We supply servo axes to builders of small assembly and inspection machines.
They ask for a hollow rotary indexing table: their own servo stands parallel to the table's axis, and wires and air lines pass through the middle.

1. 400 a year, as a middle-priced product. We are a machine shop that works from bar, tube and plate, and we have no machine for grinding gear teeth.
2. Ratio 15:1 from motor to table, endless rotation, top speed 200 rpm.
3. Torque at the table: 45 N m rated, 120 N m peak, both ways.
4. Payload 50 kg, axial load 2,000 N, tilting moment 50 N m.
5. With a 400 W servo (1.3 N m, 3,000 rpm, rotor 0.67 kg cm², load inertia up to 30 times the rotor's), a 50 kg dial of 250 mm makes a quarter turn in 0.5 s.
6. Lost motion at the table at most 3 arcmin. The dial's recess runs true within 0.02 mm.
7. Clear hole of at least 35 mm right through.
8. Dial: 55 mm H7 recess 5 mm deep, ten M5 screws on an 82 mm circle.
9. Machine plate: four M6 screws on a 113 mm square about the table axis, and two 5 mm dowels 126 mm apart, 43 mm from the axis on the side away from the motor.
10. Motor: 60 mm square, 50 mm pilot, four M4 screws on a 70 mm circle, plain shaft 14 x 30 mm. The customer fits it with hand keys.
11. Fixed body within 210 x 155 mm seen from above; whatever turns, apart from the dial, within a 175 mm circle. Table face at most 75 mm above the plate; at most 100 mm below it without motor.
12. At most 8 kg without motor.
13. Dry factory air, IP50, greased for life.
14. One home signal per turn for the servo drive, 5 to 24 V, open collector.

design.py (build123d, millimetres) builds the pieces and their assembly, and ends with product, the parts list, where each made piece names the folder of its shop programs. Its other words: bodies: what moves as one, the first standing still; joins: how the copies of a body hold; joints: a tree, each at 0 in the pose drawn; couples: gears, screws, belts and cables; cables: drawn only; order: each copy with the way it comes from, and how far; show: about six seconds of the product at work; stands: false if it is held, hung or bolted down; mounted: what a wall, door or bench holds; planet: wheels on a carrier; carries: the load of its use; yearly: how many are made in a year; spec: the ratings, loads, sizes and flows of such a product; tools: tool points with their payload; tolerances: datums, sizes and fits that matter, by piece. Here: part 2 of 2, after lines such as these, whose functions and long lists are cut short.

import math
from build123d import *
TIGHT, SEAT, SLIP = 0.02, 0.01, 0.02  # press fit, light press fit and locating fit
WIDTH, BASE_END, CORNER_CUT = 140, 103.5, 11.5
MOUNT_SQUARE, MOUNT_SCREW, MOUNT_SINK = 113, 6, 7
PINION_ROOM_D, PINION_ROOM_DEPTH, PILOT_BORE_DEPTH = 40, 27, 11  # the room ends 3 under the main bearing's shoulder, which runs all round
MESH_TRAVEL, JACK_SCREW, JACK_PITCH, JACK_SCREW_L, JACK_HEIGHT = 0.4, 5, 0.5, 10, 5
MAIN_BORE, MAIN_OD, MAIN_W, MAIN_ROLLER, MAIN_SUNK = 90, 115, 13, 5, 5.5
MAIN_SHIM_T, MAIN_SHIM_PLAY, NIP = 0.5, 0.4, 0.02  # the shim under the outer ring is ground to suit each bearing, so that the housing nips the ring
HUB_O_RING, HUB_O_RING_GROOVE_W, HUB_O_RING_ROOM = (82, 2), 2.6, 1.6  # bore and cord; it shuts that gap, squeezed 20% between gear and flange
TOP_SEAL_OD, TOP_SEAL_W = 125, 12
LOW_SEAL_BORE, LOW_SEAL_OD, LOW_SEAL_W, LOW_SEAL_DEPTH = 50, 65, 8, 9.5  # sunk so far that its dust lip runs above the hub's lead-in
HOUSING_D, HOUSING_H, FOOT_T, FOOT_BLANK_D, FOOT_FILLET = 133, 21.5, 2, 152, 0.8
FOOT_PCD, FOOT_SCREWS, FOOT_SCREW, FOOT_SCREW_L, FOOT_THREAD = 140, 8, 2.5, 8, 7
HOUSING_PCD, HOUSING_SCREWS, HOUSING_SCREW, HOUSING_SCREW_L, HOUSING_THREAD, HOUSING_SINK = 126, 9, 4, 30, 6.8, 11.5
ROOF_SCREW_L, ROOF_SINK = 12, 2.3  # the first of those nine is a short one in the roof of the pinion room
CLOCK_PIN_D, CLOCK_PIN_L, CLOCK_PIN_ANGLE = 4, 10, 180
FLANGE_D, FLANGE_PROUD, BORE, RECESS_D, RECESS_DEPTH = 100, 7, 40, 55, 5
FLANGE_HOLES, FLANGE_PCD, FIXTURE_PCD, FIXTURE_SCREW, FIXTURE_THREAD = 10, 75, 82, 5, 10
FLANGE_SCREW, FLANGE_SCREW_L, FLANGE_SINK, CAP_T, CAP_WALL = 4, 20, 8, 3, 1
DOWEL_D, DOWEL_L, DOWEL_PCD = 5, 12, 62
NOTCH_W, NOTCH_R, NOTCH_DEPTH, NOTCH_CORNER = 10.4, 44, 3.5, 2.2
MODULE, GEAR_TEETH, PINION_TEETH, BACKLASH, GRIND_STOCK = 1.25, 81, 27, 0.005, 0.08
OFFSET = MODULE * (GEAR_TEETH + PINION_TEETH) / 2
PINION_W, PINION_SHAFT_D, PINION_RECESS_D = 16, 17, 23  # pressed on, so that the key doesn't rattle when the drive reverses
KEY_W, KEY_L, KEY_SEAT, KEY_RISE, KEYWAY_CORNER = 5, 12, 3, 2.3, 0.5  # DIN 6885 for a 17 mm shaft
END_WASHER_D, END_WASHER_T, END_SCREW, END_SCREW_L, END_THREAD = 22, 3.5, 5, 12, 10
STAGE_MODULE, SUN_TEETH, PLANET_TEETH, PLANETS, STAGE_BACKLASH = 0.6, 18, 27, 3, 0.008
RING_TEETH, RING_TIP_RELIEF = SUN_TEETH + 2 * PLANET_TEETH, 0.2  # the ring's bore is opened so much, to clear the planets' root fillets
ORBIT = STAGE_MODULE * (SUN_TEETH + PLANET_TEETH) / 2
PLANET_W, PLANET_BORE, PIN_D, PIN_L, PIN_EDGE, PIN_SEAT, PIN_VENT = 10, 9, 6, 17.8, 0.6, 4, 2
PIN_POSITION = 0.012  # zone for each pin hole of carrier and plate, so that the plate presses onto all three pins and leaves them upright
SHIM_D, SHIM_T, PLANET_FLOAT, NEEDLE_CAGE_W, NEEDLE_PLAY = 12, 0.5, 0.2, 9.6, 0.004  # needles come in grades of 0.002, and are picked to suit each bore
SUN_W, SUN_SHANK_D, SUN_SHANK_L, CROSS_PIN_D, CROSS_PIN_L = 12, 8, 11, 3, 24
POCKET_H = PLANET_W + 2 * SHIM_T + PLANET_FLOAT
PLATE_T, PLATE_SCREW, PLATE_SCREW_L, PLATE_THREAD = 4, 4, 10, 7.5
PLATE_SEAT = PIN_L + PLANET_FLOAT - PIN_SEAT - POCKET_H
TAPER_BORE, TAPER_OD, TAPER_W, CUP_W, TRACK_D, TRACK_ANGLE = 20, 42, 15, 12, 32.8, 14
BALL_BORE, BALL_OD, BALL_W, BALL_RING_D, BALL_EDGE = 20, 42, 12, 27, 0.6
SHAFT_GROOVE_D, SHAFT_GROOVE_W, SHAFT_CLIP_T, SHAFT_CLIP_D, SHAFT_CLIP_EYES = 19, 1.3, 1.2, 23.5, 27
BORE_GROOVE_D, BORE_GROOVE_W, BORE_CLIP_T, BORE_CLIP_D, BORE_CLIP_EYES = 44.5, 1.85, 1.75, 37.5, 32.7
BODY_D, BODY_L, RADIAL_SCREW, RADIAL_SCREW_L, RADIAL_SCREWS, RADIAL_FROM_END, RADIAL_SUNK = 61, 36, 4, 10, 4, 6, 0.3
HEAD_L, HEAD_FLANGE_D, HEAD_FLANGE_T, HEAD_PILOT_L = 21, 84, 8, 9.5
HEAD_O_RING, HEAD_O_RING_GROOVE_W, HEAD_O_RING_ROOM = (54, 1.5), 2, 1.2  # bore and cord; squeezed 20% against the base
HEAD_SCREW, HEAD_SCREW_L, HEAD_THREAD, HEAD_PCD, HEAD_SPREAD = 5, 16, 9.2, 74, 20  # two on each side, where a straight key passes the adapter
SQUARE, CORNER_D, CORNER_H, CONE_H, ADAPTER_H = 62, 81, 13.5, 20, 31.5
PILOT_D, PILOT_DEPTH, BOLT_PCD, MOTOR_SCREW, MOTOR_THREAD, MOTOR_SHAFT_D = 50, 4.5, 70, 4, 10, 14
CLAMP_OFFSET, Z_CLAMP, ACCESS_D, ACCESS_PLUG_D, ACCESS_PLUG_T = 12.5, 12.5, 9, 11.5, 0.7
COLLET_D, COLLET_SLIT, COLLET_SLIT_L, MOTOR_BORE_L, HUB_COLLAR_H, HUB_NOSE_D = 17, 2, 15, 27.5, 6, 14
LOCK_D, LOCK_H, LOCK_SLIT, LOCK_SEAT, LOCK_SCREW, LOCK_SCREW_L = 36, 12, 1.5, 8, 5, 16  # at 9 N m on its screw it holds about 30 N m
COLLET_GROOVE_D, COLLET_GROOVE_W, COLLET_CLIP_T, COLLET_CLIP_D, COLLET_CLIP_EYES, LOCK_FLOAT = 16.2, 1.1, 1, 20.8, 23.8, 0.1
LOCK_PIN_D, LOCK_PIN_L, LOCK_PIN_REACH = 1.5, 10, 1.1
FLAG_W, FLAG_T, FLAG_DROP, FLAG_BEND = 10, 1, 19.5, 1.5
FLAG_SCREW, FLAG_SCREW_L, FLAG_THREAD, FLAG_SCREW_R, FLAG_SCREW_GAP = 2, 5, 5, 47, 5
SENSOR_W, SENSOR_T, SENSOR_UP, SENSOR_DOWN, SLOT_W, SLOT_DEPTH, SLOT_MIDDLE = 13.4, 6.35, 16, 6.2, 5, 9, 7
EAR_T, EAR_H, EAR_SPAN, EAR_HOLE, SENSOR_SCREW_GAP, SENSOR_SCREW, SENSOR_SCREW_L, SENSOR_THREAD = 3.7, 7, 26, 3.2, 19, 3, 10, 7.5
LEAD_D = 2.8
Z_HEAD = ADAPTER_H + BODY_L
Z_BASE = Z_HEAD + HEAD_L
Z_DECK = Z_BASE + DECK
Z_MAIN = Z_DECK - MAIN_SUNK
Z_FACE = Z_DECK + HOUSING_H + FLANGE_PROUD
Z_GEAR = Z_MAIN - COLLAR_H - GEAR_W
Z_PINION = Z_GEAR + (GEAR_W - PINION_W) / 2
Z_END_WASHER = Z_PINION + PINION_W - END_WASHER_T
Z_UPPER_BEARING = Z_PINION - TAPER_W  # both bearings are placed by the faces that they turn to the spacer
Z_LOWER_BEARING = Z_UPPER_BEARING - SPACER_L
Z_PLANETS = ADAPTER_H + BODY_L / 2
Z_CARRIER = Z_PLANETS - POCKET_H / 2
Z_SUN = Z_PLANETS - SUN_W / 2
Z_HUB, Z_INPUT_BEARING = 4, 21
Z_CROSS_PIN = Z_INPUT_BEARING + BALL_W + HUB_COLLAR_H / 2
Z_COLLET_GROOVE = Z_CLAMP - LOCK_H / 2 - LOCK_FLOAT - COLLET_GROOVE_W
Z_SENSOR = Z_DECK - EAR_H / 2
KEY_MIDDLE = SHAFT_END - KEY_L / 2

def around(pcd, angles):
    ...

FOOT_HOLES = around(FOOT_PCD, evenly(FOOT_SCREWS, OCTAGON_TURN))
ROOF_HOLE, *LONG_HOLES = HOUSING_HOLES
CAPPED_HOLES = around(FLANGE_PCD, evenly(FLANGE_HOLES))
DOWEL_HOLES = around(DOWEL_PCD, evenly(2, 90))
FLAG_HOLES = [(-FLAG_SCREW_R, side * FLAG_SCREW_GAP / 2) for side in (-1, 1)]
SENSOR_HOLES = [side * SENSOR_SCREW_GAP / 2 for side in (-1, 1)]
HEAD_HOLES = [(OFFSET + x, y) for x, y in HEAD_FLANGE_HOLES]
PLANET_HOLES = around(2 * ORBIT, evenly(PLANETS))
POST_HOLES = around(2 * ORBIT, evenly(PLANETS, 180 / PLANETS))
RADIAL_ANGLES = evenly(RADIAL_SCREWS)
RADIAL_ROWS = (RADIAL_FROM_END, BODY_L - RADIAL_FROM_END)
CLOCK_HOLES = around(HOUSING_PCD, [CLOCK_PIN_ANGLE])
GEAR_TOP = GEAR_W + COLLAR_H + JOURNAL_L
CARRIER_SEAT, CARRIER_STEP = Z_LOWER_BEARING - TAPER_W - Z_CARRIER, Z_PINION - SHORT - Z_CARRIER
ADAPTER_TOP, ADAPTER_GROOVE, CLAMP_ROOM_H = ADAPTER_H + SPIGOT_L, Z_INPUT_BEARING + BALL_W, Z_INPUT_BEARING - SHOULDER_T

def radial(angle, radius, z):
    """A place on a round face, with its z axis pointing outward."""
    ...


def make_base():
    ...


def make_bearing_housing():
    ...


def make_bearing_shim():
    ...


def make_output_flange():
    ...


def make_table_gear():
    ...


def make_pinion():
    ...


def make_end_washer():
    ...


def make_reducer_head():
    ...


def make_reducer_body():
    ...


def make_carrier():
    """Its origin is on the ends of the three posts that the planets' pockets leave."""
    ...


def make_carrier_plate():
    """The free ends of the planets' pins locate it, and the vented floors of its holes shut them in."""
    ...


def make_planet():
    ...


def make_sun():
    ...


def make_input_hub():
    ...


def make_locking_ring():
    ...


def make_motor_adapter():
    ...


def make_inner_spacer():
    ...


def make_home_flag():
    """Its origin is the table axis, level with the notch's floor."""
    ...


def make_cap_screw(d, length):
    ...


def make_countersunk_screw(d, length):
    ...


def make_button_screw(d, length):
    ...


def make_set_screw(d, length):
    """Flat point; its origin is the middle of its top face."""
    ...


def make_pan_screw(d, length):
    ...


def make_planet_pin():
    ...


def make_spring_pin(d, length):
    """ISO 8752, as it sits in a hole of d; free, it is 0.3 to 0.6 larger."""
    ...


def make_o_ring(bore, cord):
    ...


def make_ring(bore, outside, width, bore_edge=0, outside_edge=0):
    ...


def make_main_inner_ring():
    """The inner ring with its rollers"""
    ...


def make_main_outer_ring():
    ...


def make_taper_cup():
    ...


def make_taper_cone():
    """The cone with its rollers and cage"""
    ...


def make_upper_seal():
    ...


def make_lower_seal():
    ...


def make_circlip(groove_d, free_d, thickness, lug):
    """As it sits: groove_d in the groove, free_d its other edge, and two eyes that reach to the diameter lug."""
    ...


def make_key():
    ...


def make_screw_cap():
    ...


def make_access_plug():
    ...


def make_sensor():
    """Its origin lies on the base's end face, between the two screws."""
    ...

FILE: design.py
def make_sensor_plug():
    """JST XHP-3, along x from the lead's end, with its two key ribs and three contact ways."""
    with BuildPart() as plug:
        Box(7.5, 8.2, 4.1, align=(Align.MIN, Align.CENTER, Align.CENTER))
        Box(0.8, 9.8, 5.7, align=(Align.MIN, Align.CENTER, Align.CENTER))
        with Locations((0, -2.5, 2.3), (0, 2.5, 2.3)):
            Box(6, 0.8, 0.8, align=(Align.MIN, Align.CENTER, Align.CENTER))
        with Locations(*[(7.5, 2.5 * k, 0) for k in (-1, 0, 1)]):
            Box(8, 1, 1, mode=Mode.SUBTRACT)
    return plug.part


PLUG_AT = (-52, 24, Z_BASE - 8)
FLIP = Rot(180, 0, 0)
DRIVE = Pos(OFFSET, 0, 0)

if __name__ == "__main__":
    planet, needles, shim, planet_pin = make_planet(), make_ring(PIN_D + NEEDLE_PLAY, PLANET_BORE, NEEDLE_CAGE_W), make_ring(PIN_D + 2 * SLIP, SHIM_D, SHIM_T), make_planet_pin()
    cup, cone = make_taper_cup(), make_taper_cone()
    flange_screw, housing_screw, head_screw = make_cap_screw(FLANGE_SCREW, FLANGE_SCREW_L), make_cap_screw(HOUSING_SCREW, HOUSING_SCREW_L), make_cap_screw(HEAD_SCREW, HEAD_SCREW_L)
    foot_screw, radial_screw, plate_screw = make_button_screw(FOOT_SCREW, FOOT_SCREW_L), make_countersunk_screw(RADIAL_SCREW, RADIAL_SCREW_L), make_countersunk_screw(PLATE_SCREW, PLATE_SCREW_L)
    flag_screw, sensor_screw = make_pan_screw(FLAG_SCREW, FLAG_SCREW_L), make_pan_screw(SENSOR_SCREW, SENSOR_SCREW_L)
    cap, dowel = make_screw_cap(), make_spring_pin(DOWEL_D, DOWEL_L)
    back_to_back = (DRIVE * Pos(0, 0, Z_LOWER_BEARING) * FLIP, DRIVE * Pos(0, 0, Z_UPPER_BEARING))
    assembly = Compound(children=[
        Pos(0, 0, Z_BASE) * make_base(),  # Base-1
        Pos(0, 0, Z_DECK) * make_bearing_housing(),  # Bearing housing-1
        Pos(0, 0, Z_MAIN - MAIN_SHIM_T) * make_bearing_shim(),  # Bearing shim-1
        Pos(0, 0, Z_MAIN) * make_main_outer_ring(),  # Main bearing outer ring-1
        Pos(0, 0, Z_MAIN) * make_main_inner_ring(),  # Main bearing inner ring-1
        Pos(0, 0, Z_FACE) * make_output_flange(),  # Output flange-1
        Pos(0, 0, Z_GEAR) * make_table_gear(),  # Table gear-1
        Pos(0, 0, Z_MAIN + MAIN_W - HUB_O_RING_ROOM / 2) * make_o_ring(*HUB_O_RING),  # Hub O-ring-1
        Pos(0, 0, Z_DECK + HOUSING_H - TOP_SEAL_W) * make_upper_seal(),  # Upper seal-1
        Pos(0, 0, Z_BASE + LOW_SEAL_DEPTH) * FLIP * make_lower_seal(),  # Lower seal-1
        *[Pos(x, y, Z_GEAR + GEAR_TOP - DOWEL_L / 2) * dowel for x, y in DOWEL_HOLES],  # Gear dowel
        *[Pos(x, y, Z_FACE - FLANGE_SINK) * flange_screw for x, y in CAPPED_HOLES],  # Flange screw
        *[Pos(x, y, Z_FACE - FLANGE_SINK + FLANGE_SCREW) * cap for x, y in CAPPED_HOLES],  # Screw cap
        *[Pos(x, y, Z_BASE + HOUSING_SINK) * FLIP * housing_screw for x, y in LONG_HOLES],  # Housing screw
        Pos(*ROOF_HOLE, Z_BASE + PINION_ROOM_DEPTH + ROOF_SINK) * FLIP * make_button_screw(HOUSING_SCREW, ROOF_SCREW_L),  # Roof screw-1
        *[Pos(x, y, Z_DECK + FOOT_T) * foot_screw for x, y in FOOT_HOLES],  # Foot screw
        Pos(*CLOCK_HOLES[0], Z_DECK - CLOCK_PIN_L / 2) * make_spring_pin(CLOCK_PIN_D, CLOCK_PIN_L),  # Housing dowel-1
        DRIVE * Pos(0, 0, Z_HEAD) * make_reducer_head(),  # Reducer head-1
        DRIVE * Pos(0, 0, Z_BASE - HEAD_O_RING_ROOM / 2) * make_o_ring(*HEAD_O_RING),  # Head O-ring-1
        *[Pos(x, y, Z_BASE - HEAD_FLANGE_T) * FLIP * head_screw for x, y in HEAD_HOLES],  # Head screw
        DRIVE * radial(0, (PILOT_D - SLIP) / 2 + JACK_SCREW_L, Z_BASE + JACK_HEIGHT) * make_set_screw(JACK_SCREW, JACK_SCREW_L),  # Jack screw-1
        DRIVE * Pos(0, 0, ADAPTER_H) * make_reducer_body(),  # Reducer body-1
        DRIVE * make_motor_adapter(),  # Motor adapter-1
        *[DRIVE * radial(a, BODY_D / 2 - RADIAL_SUNK, ADAPTER_H + z) * radial_screw for z in RADIAL_ROWS for a in RADIAL_ANGLES],  # Body screw
        DRIVE * Location((CLAMP_OFFSET, -SQUARE / 2, Z_CLAMP), (90, 0, 0)) * make_access_plug(),  # Access plug-1
        *[place * cup for place in back_to_back],  # Taper bearing cup
        *[place * cone for place in back_to_back],  # Taper bearing cone
        DRIVE * Pos(0, 0, Z_LOWER_BEARING) * make_inner_spacer(),  # Inner spacer-1
        DRIVE * Pos(0, 0, Z_CARRIER) * make_carrier(),  # Carrier-1
        DRIVE * Pos(0, 0, Z_CARRIER - PLATE_T) * make_carrier_plate(),  # Carrier plate-1
        *[DRIVE * Pos(x, y, Z_CARRIER - PLATE_T) * FLIP * plate_screw for x, y in POST_HOLES],  # Plate screw
        DRIVE * radial(0, PINION_SHAFT_D / 2 - KEY_SEAT, Z_CARRIER + KEY_MIDDLE) * make_key(),  # Key-1
        DRIVE * Pos(0, 0, Z_PINION) * make_pinion(),  # Pinion-1
        DRIVE * Pos(0, 0, Z_END_WASHER) * make_end_washer(),  # End washer-1
        DRIVE * Pos(0, 0, Z_END_WASHER + END_WASHER_T) * make_countersunk_screw(END_SCREW, END_SCREW_L),  # End screw-1
        *[DRIVE * Pos(x, y, Z_PLANETS - PLANET_W / 2) * planet for x, y in PLANET_HOLES],  # Planet
        *[DRIVE * Pos(x, y, Z_PLANETS - NEEDLE_CAGE_W / 2) * needles for x, y in PLANET_HOLES],  # Needle cage
        *[DRIVE * Pos(x, y, Z_CARRIER + z) * shim for z in (0, POCKET_H - SHIM_T) for x, y in PLANET_HOLES],  # Thrust washer
        *[DRIVE * Pos(x, y, Z_CARRIER + POCKET_H + PIN_SEAT - PIN_L) * planet_pin for x, y in PLANET_HOLES],  # Planet pin
        DRIVE * Pos(0, 0, Z_SUN) * make_sun(),  # Sun-1
        DRIVE * Pos(0, 0, Z_HUB) * make_input_hub(),  # Input hub-1
        DRIVE * radial(0, -CROSS_PIN_L / 2, Z_CROSS_PIN) * make_spring_pin(CROSS_PIN_D, CROSS_PIN_L),  # Cross pin-1
        DRIVE * Pos(0, 0, Z_INPUT_BEARING) * make_ring(BALL_RING_D, BALL_OD, BALL_W, outside_edge=BALL_EDGE),  # Ball bearing outer ring-1
        DRIVE * Pos(0, 0, Z_INPUT_BEARING) * make_ring(BALL_BORE, BALL_RING_D, BALL_W, bore_edge=BALL_EDGE),  # Ball bearing inner ring-1
        DRIVE * Pos(0, 0, ADAPTER_GROOVE) * make_circlip(BORE_GROOVE_D, BORE_CLIP_D, BORE_CLIP_T, BORE_CLIP_EYES),  # Bore circlip-1
        DRIVE * Pos(0, 0, Z_INPUT_BEARING - SHAFT_CLIP_T) * make_circlip(SHAFT_GROOVE_D, SHAFT_CLIP_D, SHAFT_CLIP_T, SHAFT_CLIP_EYES),  # Shaft circlip-1
        DRIVE * Pos(0, 0, Z_CLAMP) * make_locking_ring(),  # Locking ring-1
        DRIVE * Location((CLAMP_OFFSET, -LOCK_SEAT, Z_CLAMP), (90, 0, 0)) * make_cap_screw(LOCK_SCREW, LOCK_SCREW_L),  # Clamp screw-1
        DRIVE * radial(-90, COLLET_D / 2 - LOCK_PIN_REACH, Z_CLAMP) * make_spring_pin(LOCK_PIN_D, LOCK_PIN_L),  # Ring pin-1
        DRIVE * Pos(0, 0, Z_COLLET_GROOVE) * make_circlip(COLLET_GROOVE_D, COLLET_CLIP_D, COLLET_CLIP_T, COLLET_CLIP_EYES),  # Collet circlip-1
        Pos(0, 0, Z_FACE - NOTCH_DEPTH) * make_home_flag(),  # Home flag-1
        *[Pos(x, y, Z_FACE - NOTCH_DEPTH + FLAG_T) * flag_screw for x, y in FLAG_HOLES],  # Flag screw
        Pos(-WIDTH / 2, 0, Z_SENSOR) * make_sensor(),  # Home sensor-1
        *[Location((-WIDTH / 2 - EAR_T, y, Z_SENSOR), (0, -90, 0)) * sensor_screw for y in SENSOR_HOLES],  # Sensor screw
        Pos(*PLUG_AT) * make_sensor_plug(),  # Sensor plug-1
    ])


def copies(name, first, last=None):
    return [f"{name}-{k}" for k in (range(first, last + 1) if last else range(1, first + 1))]


def made(name, material, finish, **more):
    return {name: {"folder": name.lower().replace(" ", "_"), "material": material, "finish": finish, **more}}


def spring_pin(d, length, grams):
    return {"bought": f"slotted spring pin ISO 8752 {d}x{length}", "material": "spring steel", "finish": "blackened steel", "grams": grams}


def put(what, way, travel):
    return {"put": [what] if isinstance(what, str) else what, "from": list(way), "travel": travel}


def circlip(size, grams):
    return {"bought": f"circlip {size}", "material": "spring steel", "finish": "blackened steel", "grams": grams, "flexible": True}


def pin_holes(z):
    return [{"at": [x, y, z], "position": PIN_POSITION} for x, y in PLANET_HOLES]


def bearing_ring(bearing, grams):
    return {"bought": bearing, "material": "bearing steel 100Cr6", "finish": "steel", "grams": grams}


CARRIER_PIN_HOLES, PLATE_PIN_HOLES = pin_holes(POCKET_H + PIN_SEAT / 2), pin_holes(PLATE_T - PLATE_SEAT / 2)
ABOVE, BELOW, FRONT, LEFT, RIGHT = (0, 0, 1), (0, 0, -1), (0, -1, 0), (-1, 0, 0), (1, 0, 0)
RADIAL_WAYS = [(x, y, 0) for x, y in around(2, RADIAL_ANGLES)]
FINAL_RATIO, STAGE_RATIO = GEAR_TEETH / PINION_TEETH, 1 + RING_TEETH / SUN_TEETH
MAIN_BEARING = "crossed roller bearing SX011818 VSP, preloaded, 90 x 115 x 13"
TAPER_BEARING = "tapered roller bearing 32004 X, 20 x 42 x 15"
BALL_BEARING = "sealed ball bearing 6004-2RS C3, 20 x 42 x 12"
PEAK_TORQUE, TILT, AXIAL_LOAD, PAYLOAD = 120, 50, 2000, 50  # N m, N m, N, kg; the rated torque is 45 N m, the top speed 200 rpm

product = {
    "name": "Hollow rotary indexing table, parallel-shaft type, 15:1",
    "yearly": 400,
    "pieces": {
        **made("Base", "aluminium 6061-T6", "black anodised"),
        **made("Bearing housing", "steel C45", "nickel"),
        **made("Bearing shim", "stainless steel 430", "stainless steel"),
        **made("Output flange", "steel C45", "ground steel"),
        **made("Table gear", "case-hardening steel 16MnCr5", "steel"),
        **made("Pinion", "case-hardening steel 16MnCr5", "steel"),
        **made("End washer", "alloy steel 42CrMo4", "blackened steel"),
        **made("Reducer head", "steel C45", "blackened steel"),
        **made("Reducer body", "alloy steel 42CrMo4", "blackened steel"),
        **made("Carrier", "alloy steel 42CrMo4", "steel"),
        **made("Carrier plate", "alloy steel 42CrMo4", "steel"),
        **made("Planet", "case-hardening steel 16MnCr5", "steel"),
        **made("Sun", "case-hardening steel 16MnCr5", "steel"),
        **made("Input hub", "alloy steel 42CrMo4", "steel"),
        **made("Locking ring", "alloy steel 42CrMo4", "blackened steel"),
        **made("Motor adapter", "aluminium 6061-T6", "aluminium"),
        **made("Inner spacer", "steel C45", "steel"),
        **made("Home flag", "stainless steel 304", "stainless steel"),
        "Main bearing outer ring": bearing_ring(MAIN_BEARING, 180),
        "Main bearing inner ring": bearing_ring(MAIN_BEARING, 220),
        "Taper bearing cup": bearing_ring(TAPER_BEARING, 35),
        "Taper bearing cone": bearing_ring(TAPER_BEARING, 62),
        "Ball bearing outer ring": bearing_ring(BALL_BEARING, 45),
        "Ball bearing inner ring": bearing_ring(BALL_BEARING, 24),
        "Needle cage": {"bought": "needle roller bearing cage K6x9x10", "material": "bearing steel 100Cr6", "finish": "steel", "grams": 1},
        "Thrust washer": {"bought": "hardened shim washer 6x12x0.5, DIN 988 size", "material": "spring steel", "finish": "steel", "grams": 0.3},
        "Planet pin": {"bought": "needle roller DIN 5402 NRB 6x17.8, grade G2", "material": "bearing steel 100Cr6", "finish": "steel", "grams": 3.9},
        # Spring pins, since their holes are drilled apart and needn't meet exactly
        "Gear dowel": spring_pin(DOWEL_D, DOWEL_L, 1.1),
        "Housing dowel": spring_pin(CLOCK_PIN_D, CLOCK_PIN_L, 0.6),
        "Cross pin": spring_pin(CROSS_PIN_D, CROSS_PIN_L, 0.8),
        "Ring pin": spring_pin(LOCK_PIN_D, LOCK_PIN_L, 0.1),
        "Key": {"bought": f"parallel key DIN 6885 AB {KEY_W}x{KEY_W}x{KEY_L}", "material": "steel C45", "finish": "steel", "grams": 2.2},
        "Shaft circlip": circlip("DIN 471 20x1.2", 1.3),
        "Collet circlip": circlip("DIN 471 17x1", 0.8),
        "Bore circlip": circlip("DIN 472 42x1.75", 5.4),
        "Upper seal": {"bought": "radial shaft seal DIN 3760 AS 100x125x12 NBR", "material": "rubber NBR", "finish": "black rubber", "grams": 70},
        "Lower seal": {"bought": "radial shaft seal DIN 3760 AS 50x65x8 NBR", "material": "rubber NBR", "finish": "black rubber", "grams": 16},
        "Hub O-ring": {"bought": "ORING {}x{}".format(*HUB_O_RING), "material": "rubber NBR"},
        "Head O-ring": {"bought": "ORING {}x{}".format(*HEAD_O_RING), "material": "rubber NBR"},
        "Screw cap": {"bought": "soft sealing cap for an 8 mm counterbore", "material": "TPE", "finish": "#3f8f5c plastic", "grams": 0.15},
        "Access plug": {"bought": "soft blanking plug for a 9 mm hole", "material": "TPE", "finish": "black plastic", "grams": 0.3},
        "Home sensor": {"bought": "slotted photoelectric sensor Omron EE-SX672-WR, 5-24 V 35 mA, NPN output, with potted lead", "material": "PBT-GF30", "finish": "black plastic", "grams": 4},
        "Sensor plug": {"bought": "keyed supply and signal connector JST XHP-3, 24 V 3 A", "material": "PA6", "finish": "white plastic", "grams": 0.4},
        # Cap screws are class 12.9: M4 tightened to 3 N m, the head screws to 6 and the clamp screw to 9.
        # The clamp screw has a locking patch; all others take threadlocker, which also seals the through holes of the body screws and the jack screw. Neither is listed
        "Flange screw": {"bought": f"ISO4762 M{FLANGE_SCREW}x{FLANGE_SCREW_L}", "finish": "blackened steel"},
        "Housing screw": {"bought": f"ISO4762 M{HOUSING_SCREW}x{HOUSING_SCREW_L}", "finish": "blackened steel"},
        "Roof screw": {"bought": f"ISO7380 M{HOUSING_SCREW}x{ROOF_SCREW_L}", "finish": "blackened steel"},
        "Jack screw": {"bought": f"fine-pitch set screw DIN 913 M{JACK_SCREW}x{JACK_PITCH}x{JACK_SCREW_L}, flat point", "material": "alloy steel 42CrMo4", "finish": "blackened steel", "grams": 1.2,
                       "threads": [{"male": True, "d": JACK_SCREW, "pitch": JACK_PITCH, "from": [0, 0, 0], "to": [0, 0, -JACK_SCREW_L]}]},
        "Plate screw": {"bought": f"ISO10642 M{PLATE_SCREW}x{PLATE_SCREW_L}", "finish": "blackened steel"},
        "Head screw": {"bought": f"ISO4762 M{HEAD_SCREW}x{HEAD_SCREW_L}", "finish": "nickel"},
        "Clamp screw": {"bought": f"ISO4762 M{LOCK_SCREW}x{LOCK_SCREW_L}", "finish": "blackened steel"},
        "Body screw": {"bought": f"ISO10642 M{RADIAL_SCREW}x{RADIAL_SCREW_L}", "finish": "blackened steel"},
        "End screw": {"bought": f"ISO10642 M{END_SCREW}x{END_SCREW_L}", "finish": "blackened steel"},
        "Foot screw": {"bought": f"ISO7380 M{FOOT_SCREW}x{FOOT_SCREW_L}", "finish": "nickel"},
        "Flag screw": {"bought": f"ISO7045 M{FLAG_SCREW}x{FLAG_SCREW_L}", "finish": "stainless steel"},
        "Sensor screw": {"bought": f"ISO7045 M{SENSOR_SCREW}x{SENSOR_SCREW_L}", "finish": "stainless steel"},
    },
    "bodies": {
        "frame": ["Base-1"],
        "table": ["Output flange-1", "Main bearing inner ring-1", "Table gear-1", "Hub O-ring-1", "Home flag-1", *copies("Gear dowel", 2), *copies("Flange screw", FLANGE_HOLES),
                  *copies("Screw cap", FLANGE_HOLES), *copies("Flag screw", 2)],
        "carrier": ["Carrier-1", "Pinion-1", "Key-1", "End washer-1", "End screw-1", "Inner spacer-1", *copies("Taper bearing cone", 2),
                    "Carrier plate-1", *copies("Plate screw", PLANETS), *copies("Planet pin", PLANETS), *copies("Thrust washer", 2 * PLANETS)],
        **{f"planet {k}": [f"Planet-{k}", f"Needle cage-{k}"] for k in range(1, PLANETS + 1)},
        "input": ["Input hub-1", "Sun-1", "Cross pin-1", "Locking ring-1", "Clamp screw-1", "Ring pin-1", "Collet circlip-1", "Shaft circlip-1", "Ball bearing inner ring-1"],
    },
    # Anaerobic sealant shuts the faces between housing and deck and at both ends of the reducer body; it holds nothing and is no join here
    "joins": [
        ["Output flange-1", "Table gear-1", "press"], ["Pinion-1", "Carrier-1", "press"], ["Reducer head-1", "Reducer body-1", "press"], ["Motor adapter-1", "Reducer body-1", "press"],
        ["Upper seal-1", "Bearing housing-1", "press"], ["Lower seal-1", "Base-1", "press"], ["Access plug-1", "Motor adapter-1", "press"],
        *[[dowel, piece, "press"] for dowel in copies("Gear dowel", 2) for piece in ("Table gear-1", "Output flange-1")],
        *[[cap, "Output flange-1", "press"] for cap in copies("Screw cap", FLANGE_HOLES)],
        *[[pin, piece, "press"] for pin in copies("Planet pin", PLANETS) for piece in ("Carrier-1", "Carrier plate-1")],
        *[[ring, piece, "press"] for name, piece in (("Taper bearing cone", "Carrier-1"), ("Taper bearing cup", "Reducer head-1")) for ring in copies(name, 2)],
        ["Ball bearing inner ring-1", "Input hub-1", "press"], ["Sun-1", "Input hub-1", "press"], ["Cross pin-1", "Input hub-1", "press"], ["Cross pin-1", "Sun-1", "press"],
        ["Housing dowel-1", "Base-1", "press"], ["Housing dowel-1", "Bearing housing-1", "press"], ["Locking ring-1", "Input hub-1", "clamp"], ["Ring pin-1", "Locking ring-1", "press"],
    ],
    # The carrier's pin holes are placed from the posts' ends and the journal; the plate's, which alone locate it, from its inner face and each other.
    "tolerances": {
        "Carrier": {"datums": [[-ORBIT, PLATE_SCREW, 0], [TAPER_BORE / 2, 0, (CARRIER_SEAT + CARRIER_STEP) / 2], CARRIER_PIN_HOLES[0]["at"]], "features": CARRIER_PIN_HOLES},
        "Carrier plate": {"datums": [[0, ORBIT, PLATE_T], *[hole["at"] for hole in PLATE_PIN_HOLES[:2]]], "features": PLATE_PIN_HOLES},
    },
    "joints": [
        {"name": "table", "type": "hinge", "on": "frame", "moves": "table", "at": [0, 0, Z_DECK], "axis": ABOVE},
        {"name": "carrier", "type": "hinge", "on": "frame", "moves": "carrier", "at": [OFFSET, 0, Z_UPPER_BEARING], "axis": ABOVE},
        *[{"name": f"planet {k}", "type": "hinge", "on": "carrier", "moves": f"planet {k}", "at": [OFFSET + x, y, Z_PLANETS], "axis": ABOVE} for k, (x, y) in enumerate(PLANET_HOLES, 1)],
        {"name": "input", "type": "hinge", "on": "frame", "moves": "input", "at": [OFFSET, 0, Z_INPUT_BEARING + BALL_W / 2], "axis": ABOVE},
    ],
    # Power goes from the input to the table; the couples are written from the table back, since it is the axis that is commanded
    "couples": [
        {"follows": "carrier", "drive": "table", "ratio": -FINAL_RATIO, "between": ["Pinion-1", "Table gear-1"]},
        *[{"follows": f"planet {k}", "drive": "carrier", "ratio": -RING_TEETH / PLANET_TEETH, "between": [f"Planet-{k}", "Reducer body-1"], "planet": True} for k in range(1, PLANETS + 1)],
        {"follows": "input", "drive": "carrier", "ratio": STAGE_RATIO, "between": ["Sun-1", "Planet-1"], "planet": True},
    ],
    # The table is sold without a motor: the buyer's servo, with its encoder and brake, is clamped in the input hub, and the stop button acts on that servo's drive.
    # A 400 W servo, 1.3 N m at 3,000 rpm, gives the table about 17 N m at 200 rpm. With a rotor of 0.67 kg cm2 and the 30:1 that its drive allows, it controls 0.45 kg m2 on the table:
    # 50 kg on a 250 mm dial are 0.39, and make a quarter turn in 0.5 s with 10 N m. A larger dial at full load takes one of the series' higher ratios.
    # Nothing locks the table when the motor is off, and the machine's guard has to cover dial and flag.
    "tools": [{"on": "Output flange-1", "at": [0, 0, Z_FACE], "payload_kg": PAYLOAD}],
    # Supply: 5 to 24 V DC, 35 mA, from the servo drive's I/O port through the three-way plug (1 brown +, 2 blue 0 V) to the home sensor.
    # Signal: the sensor's open collector (3 black, 100 mA at most) goes through the same lead to the drive's home input; the pink core is left open, for dark-on.
    "cables": [{"d": LEAD_D, "finish": "black rubber", "through": [
        ["frame", [-WIDTH / 2 - SLOT_MIDDLE, 0, Z_SENSOR - SENSOR_DOWN], BELOW],
        ["frame", [-WIDTH / 2 - 4.5, 5, Z_BASE + 13], [0.2, 0.55, -0.8]],
        ["frame", [-WIDTH / 2 - 1.6, 17, Z_BASE + 0.5], [0.35, 0.6, -0.7]],
        ["frame", PLUG_AT, RIGHT]]}],
    "order": [
        put("Base-1", ABOVE, 40),
        put("Housing dowel-1", ABOVE, 15),
        put("Bearing shim-1", ABOVE, 15),
        {"group": "output", "steps": [
            put("Bearing housing-1", ABOVE, 30),
            put(["Main bearing outer ring-1", "Main bearing inner ring-1"], BELOW, 20),
            {"group": "gear", "steps": [put("Table gear-1", ABOVE, 45), put(copies("Gear dowel", 2), ABOVE, 15), put("Hub O-ring-1", ABOVE, 20)]},
            put("@gear", BELOW, 30),
            put("Output flange-1", ABOVE, 40),  # clocked by the dowels, and pressed home with the gear's hub on an anvil
            put(copies("Flange screw", FLANGE_HOLES), ABOVE, 40),
            put("Upper seal-1", ABOVE, 30)]},  # over a sleeve that keeps its lips off the notch
        # Gear room, tapered bearings and planetary stage are packed with one lithium grease before they are shut; it is listed as no piece
        put("@output", ABOVE, 50),
        put([*copies("Housing screw", len(LONG_HOLES)), "Roof screw-1"], BELOW, 50),
        put(copies("Foot screw", FOOT_SCREWS), ABOVE, 35),
        put("Lower seal-1", BELOW, 20),
        {"group": "head", "steps": [
            put("Reducer head-1", ABOVE, 50),
            put(["Taper bearing cup-1", "Taper bearing cone-1"], BELOW, 30),
            put("Inner spacer-1", ABOVE, 30),
            put(["Taper bearing cup-2", "Taper bearing cone-2"], ABOVE, 25),
            # The carrier stands on its shaft's end, and each washer, cage and planet drops onto its pin.
            {"group": "planet set", "steps": [
                put("Carrier-1", ABOVE, 80),
                put(copies("Planet pin", PLANETS), BELOW, 25),
                put(copies("Thrust washer", PLANETS + 1, 2 * PLANETS), BELOW, 20),
                put(copies("Needle cage", PLANETS), BELOW, 20),
                put(copies("Planet", PLANETS), BELOW, 20),
                put(copies("Thrust washer", PLANETS), BELOW, 10),
                put("Carrier plate-1", BELOW, 10),
                put(copies("Plate screw", PLANETS), BELOW, 15)]},
            put("@planet set", BELOW, 65),  # pressed through both cones, with the upper one on an anvil
            put("Key-1", RIGHT, 30),
            put("Pinion-1", ABOVE, 20),
            put("End washer-1", ABOVE, 10),
            put("End screw-1", ABOVE, 20),
            put("Head O-ring-1", ABOVE, 40)]},
        put("@head", BELOW, 45),
        put(copies("Head screw", 4), BELOW, 45),  # snug at first, and tightened once the backlash is set
        put("Jack screw-1", RIGHT, 15),  # turned in until a gauge on the flange's rim reads 0.010 of play at the tightest place of a full turn, with the carrier held; it keeps the setting when the reducer comes off
        put("Reducer body-1", BELOW, 45),

        *[put(f"Body screw-{k}", way, 20) for k, way in enumerate(RADIAL_WAYS, RADIAL_SCREWS + 1)],
        {"group": "adapter", "steps": [
            put("Motor adapter-1", ABOVE, 45),
            {"group": "input shaft", "steps": [
                put("Input hub-1", ABOVE, 45),
                put("Sun-1", ABOVE, 20),
                put("Cross pin-1", RIGHT, 30),
                put(["Ball bearing outer ring-1", "Ball bearing inner ring-1"], BELOW, 35),
                put("Shaft circlip-1", BELOW, 20)]},
            put("@input shaft", ABOVE, 45),
            put("Bore circlip-1", ABOVE, 25),
            {"group": "clamp", "steps": [put("Locking ring-1", ABOVE, 15), put("Ring pin-1", FRONT, 15), put("Clamp screw-1", FRONT, 25)]},
            put("@clamp", BELOW, 25),
            put("Collet circlip-1", BELOW, 10)]},
        put("@adapter", BELOW, 35),
        *[put(f"Body screw-{k}", way, 20) for k, way in enumerate(RADIAL_WAYS, 1)],
        put("Access plug-1", FRONT, 15),  # the buyer takes it out to tighten the clamp screw, which grips only once a motor shaft is in the collet
        put(copies("Screw cap", FLANGE_HOLES), ABOVE, 10),
        put("Home sensor-1", LEFT, 20),
        put(copies("Sensor screw", 2), LEFT, 20),
        put("Sensor plug-1", BELOW, 15),
        put("Home flag-1", ABOVE, 25),
        put(copies("Flag screw", 2), ABOVE, 12),
    ],
    "show": [step for station in (90, 180, 270, 360) for step in ({"move": {"table": station}, "seconds": 1.1}, {"move": {"table": station}, "seconds": 0.4})],
    "carries": [{"on": ["Output flange-1"], "newtons": AXIAL_LOAD}],
    "stands": False,
    "mounted": ["Base-1"],
    "spec": {
        "grams": 6000,
        "size": [WIDTH / 2 + SLOT_MIDDLE + SENSOR_W / 2 + BASE_END, WIDTH, Z_FACE],
        "volts": 24,  # the sensor's supply
        "ip": 50,
        "mates": [["Motor adapter-1", f"PCD {BOLT_PCD}"], ["Output flange-1", f"PCD {FIXTURE_PCD}"], ["Base-1", f"holes {MOUNT_SQUARE}"]],
        "loads": [{"joint": "table", "newton_metres": PEAK_TORQUE}, {"on": "Output flange-1", "newtons": TILT * 2000 / FLANGE_D, "way": BELOW, "at": [0, -FLANGE_D / 2, Z_FACE]}],
    },
}
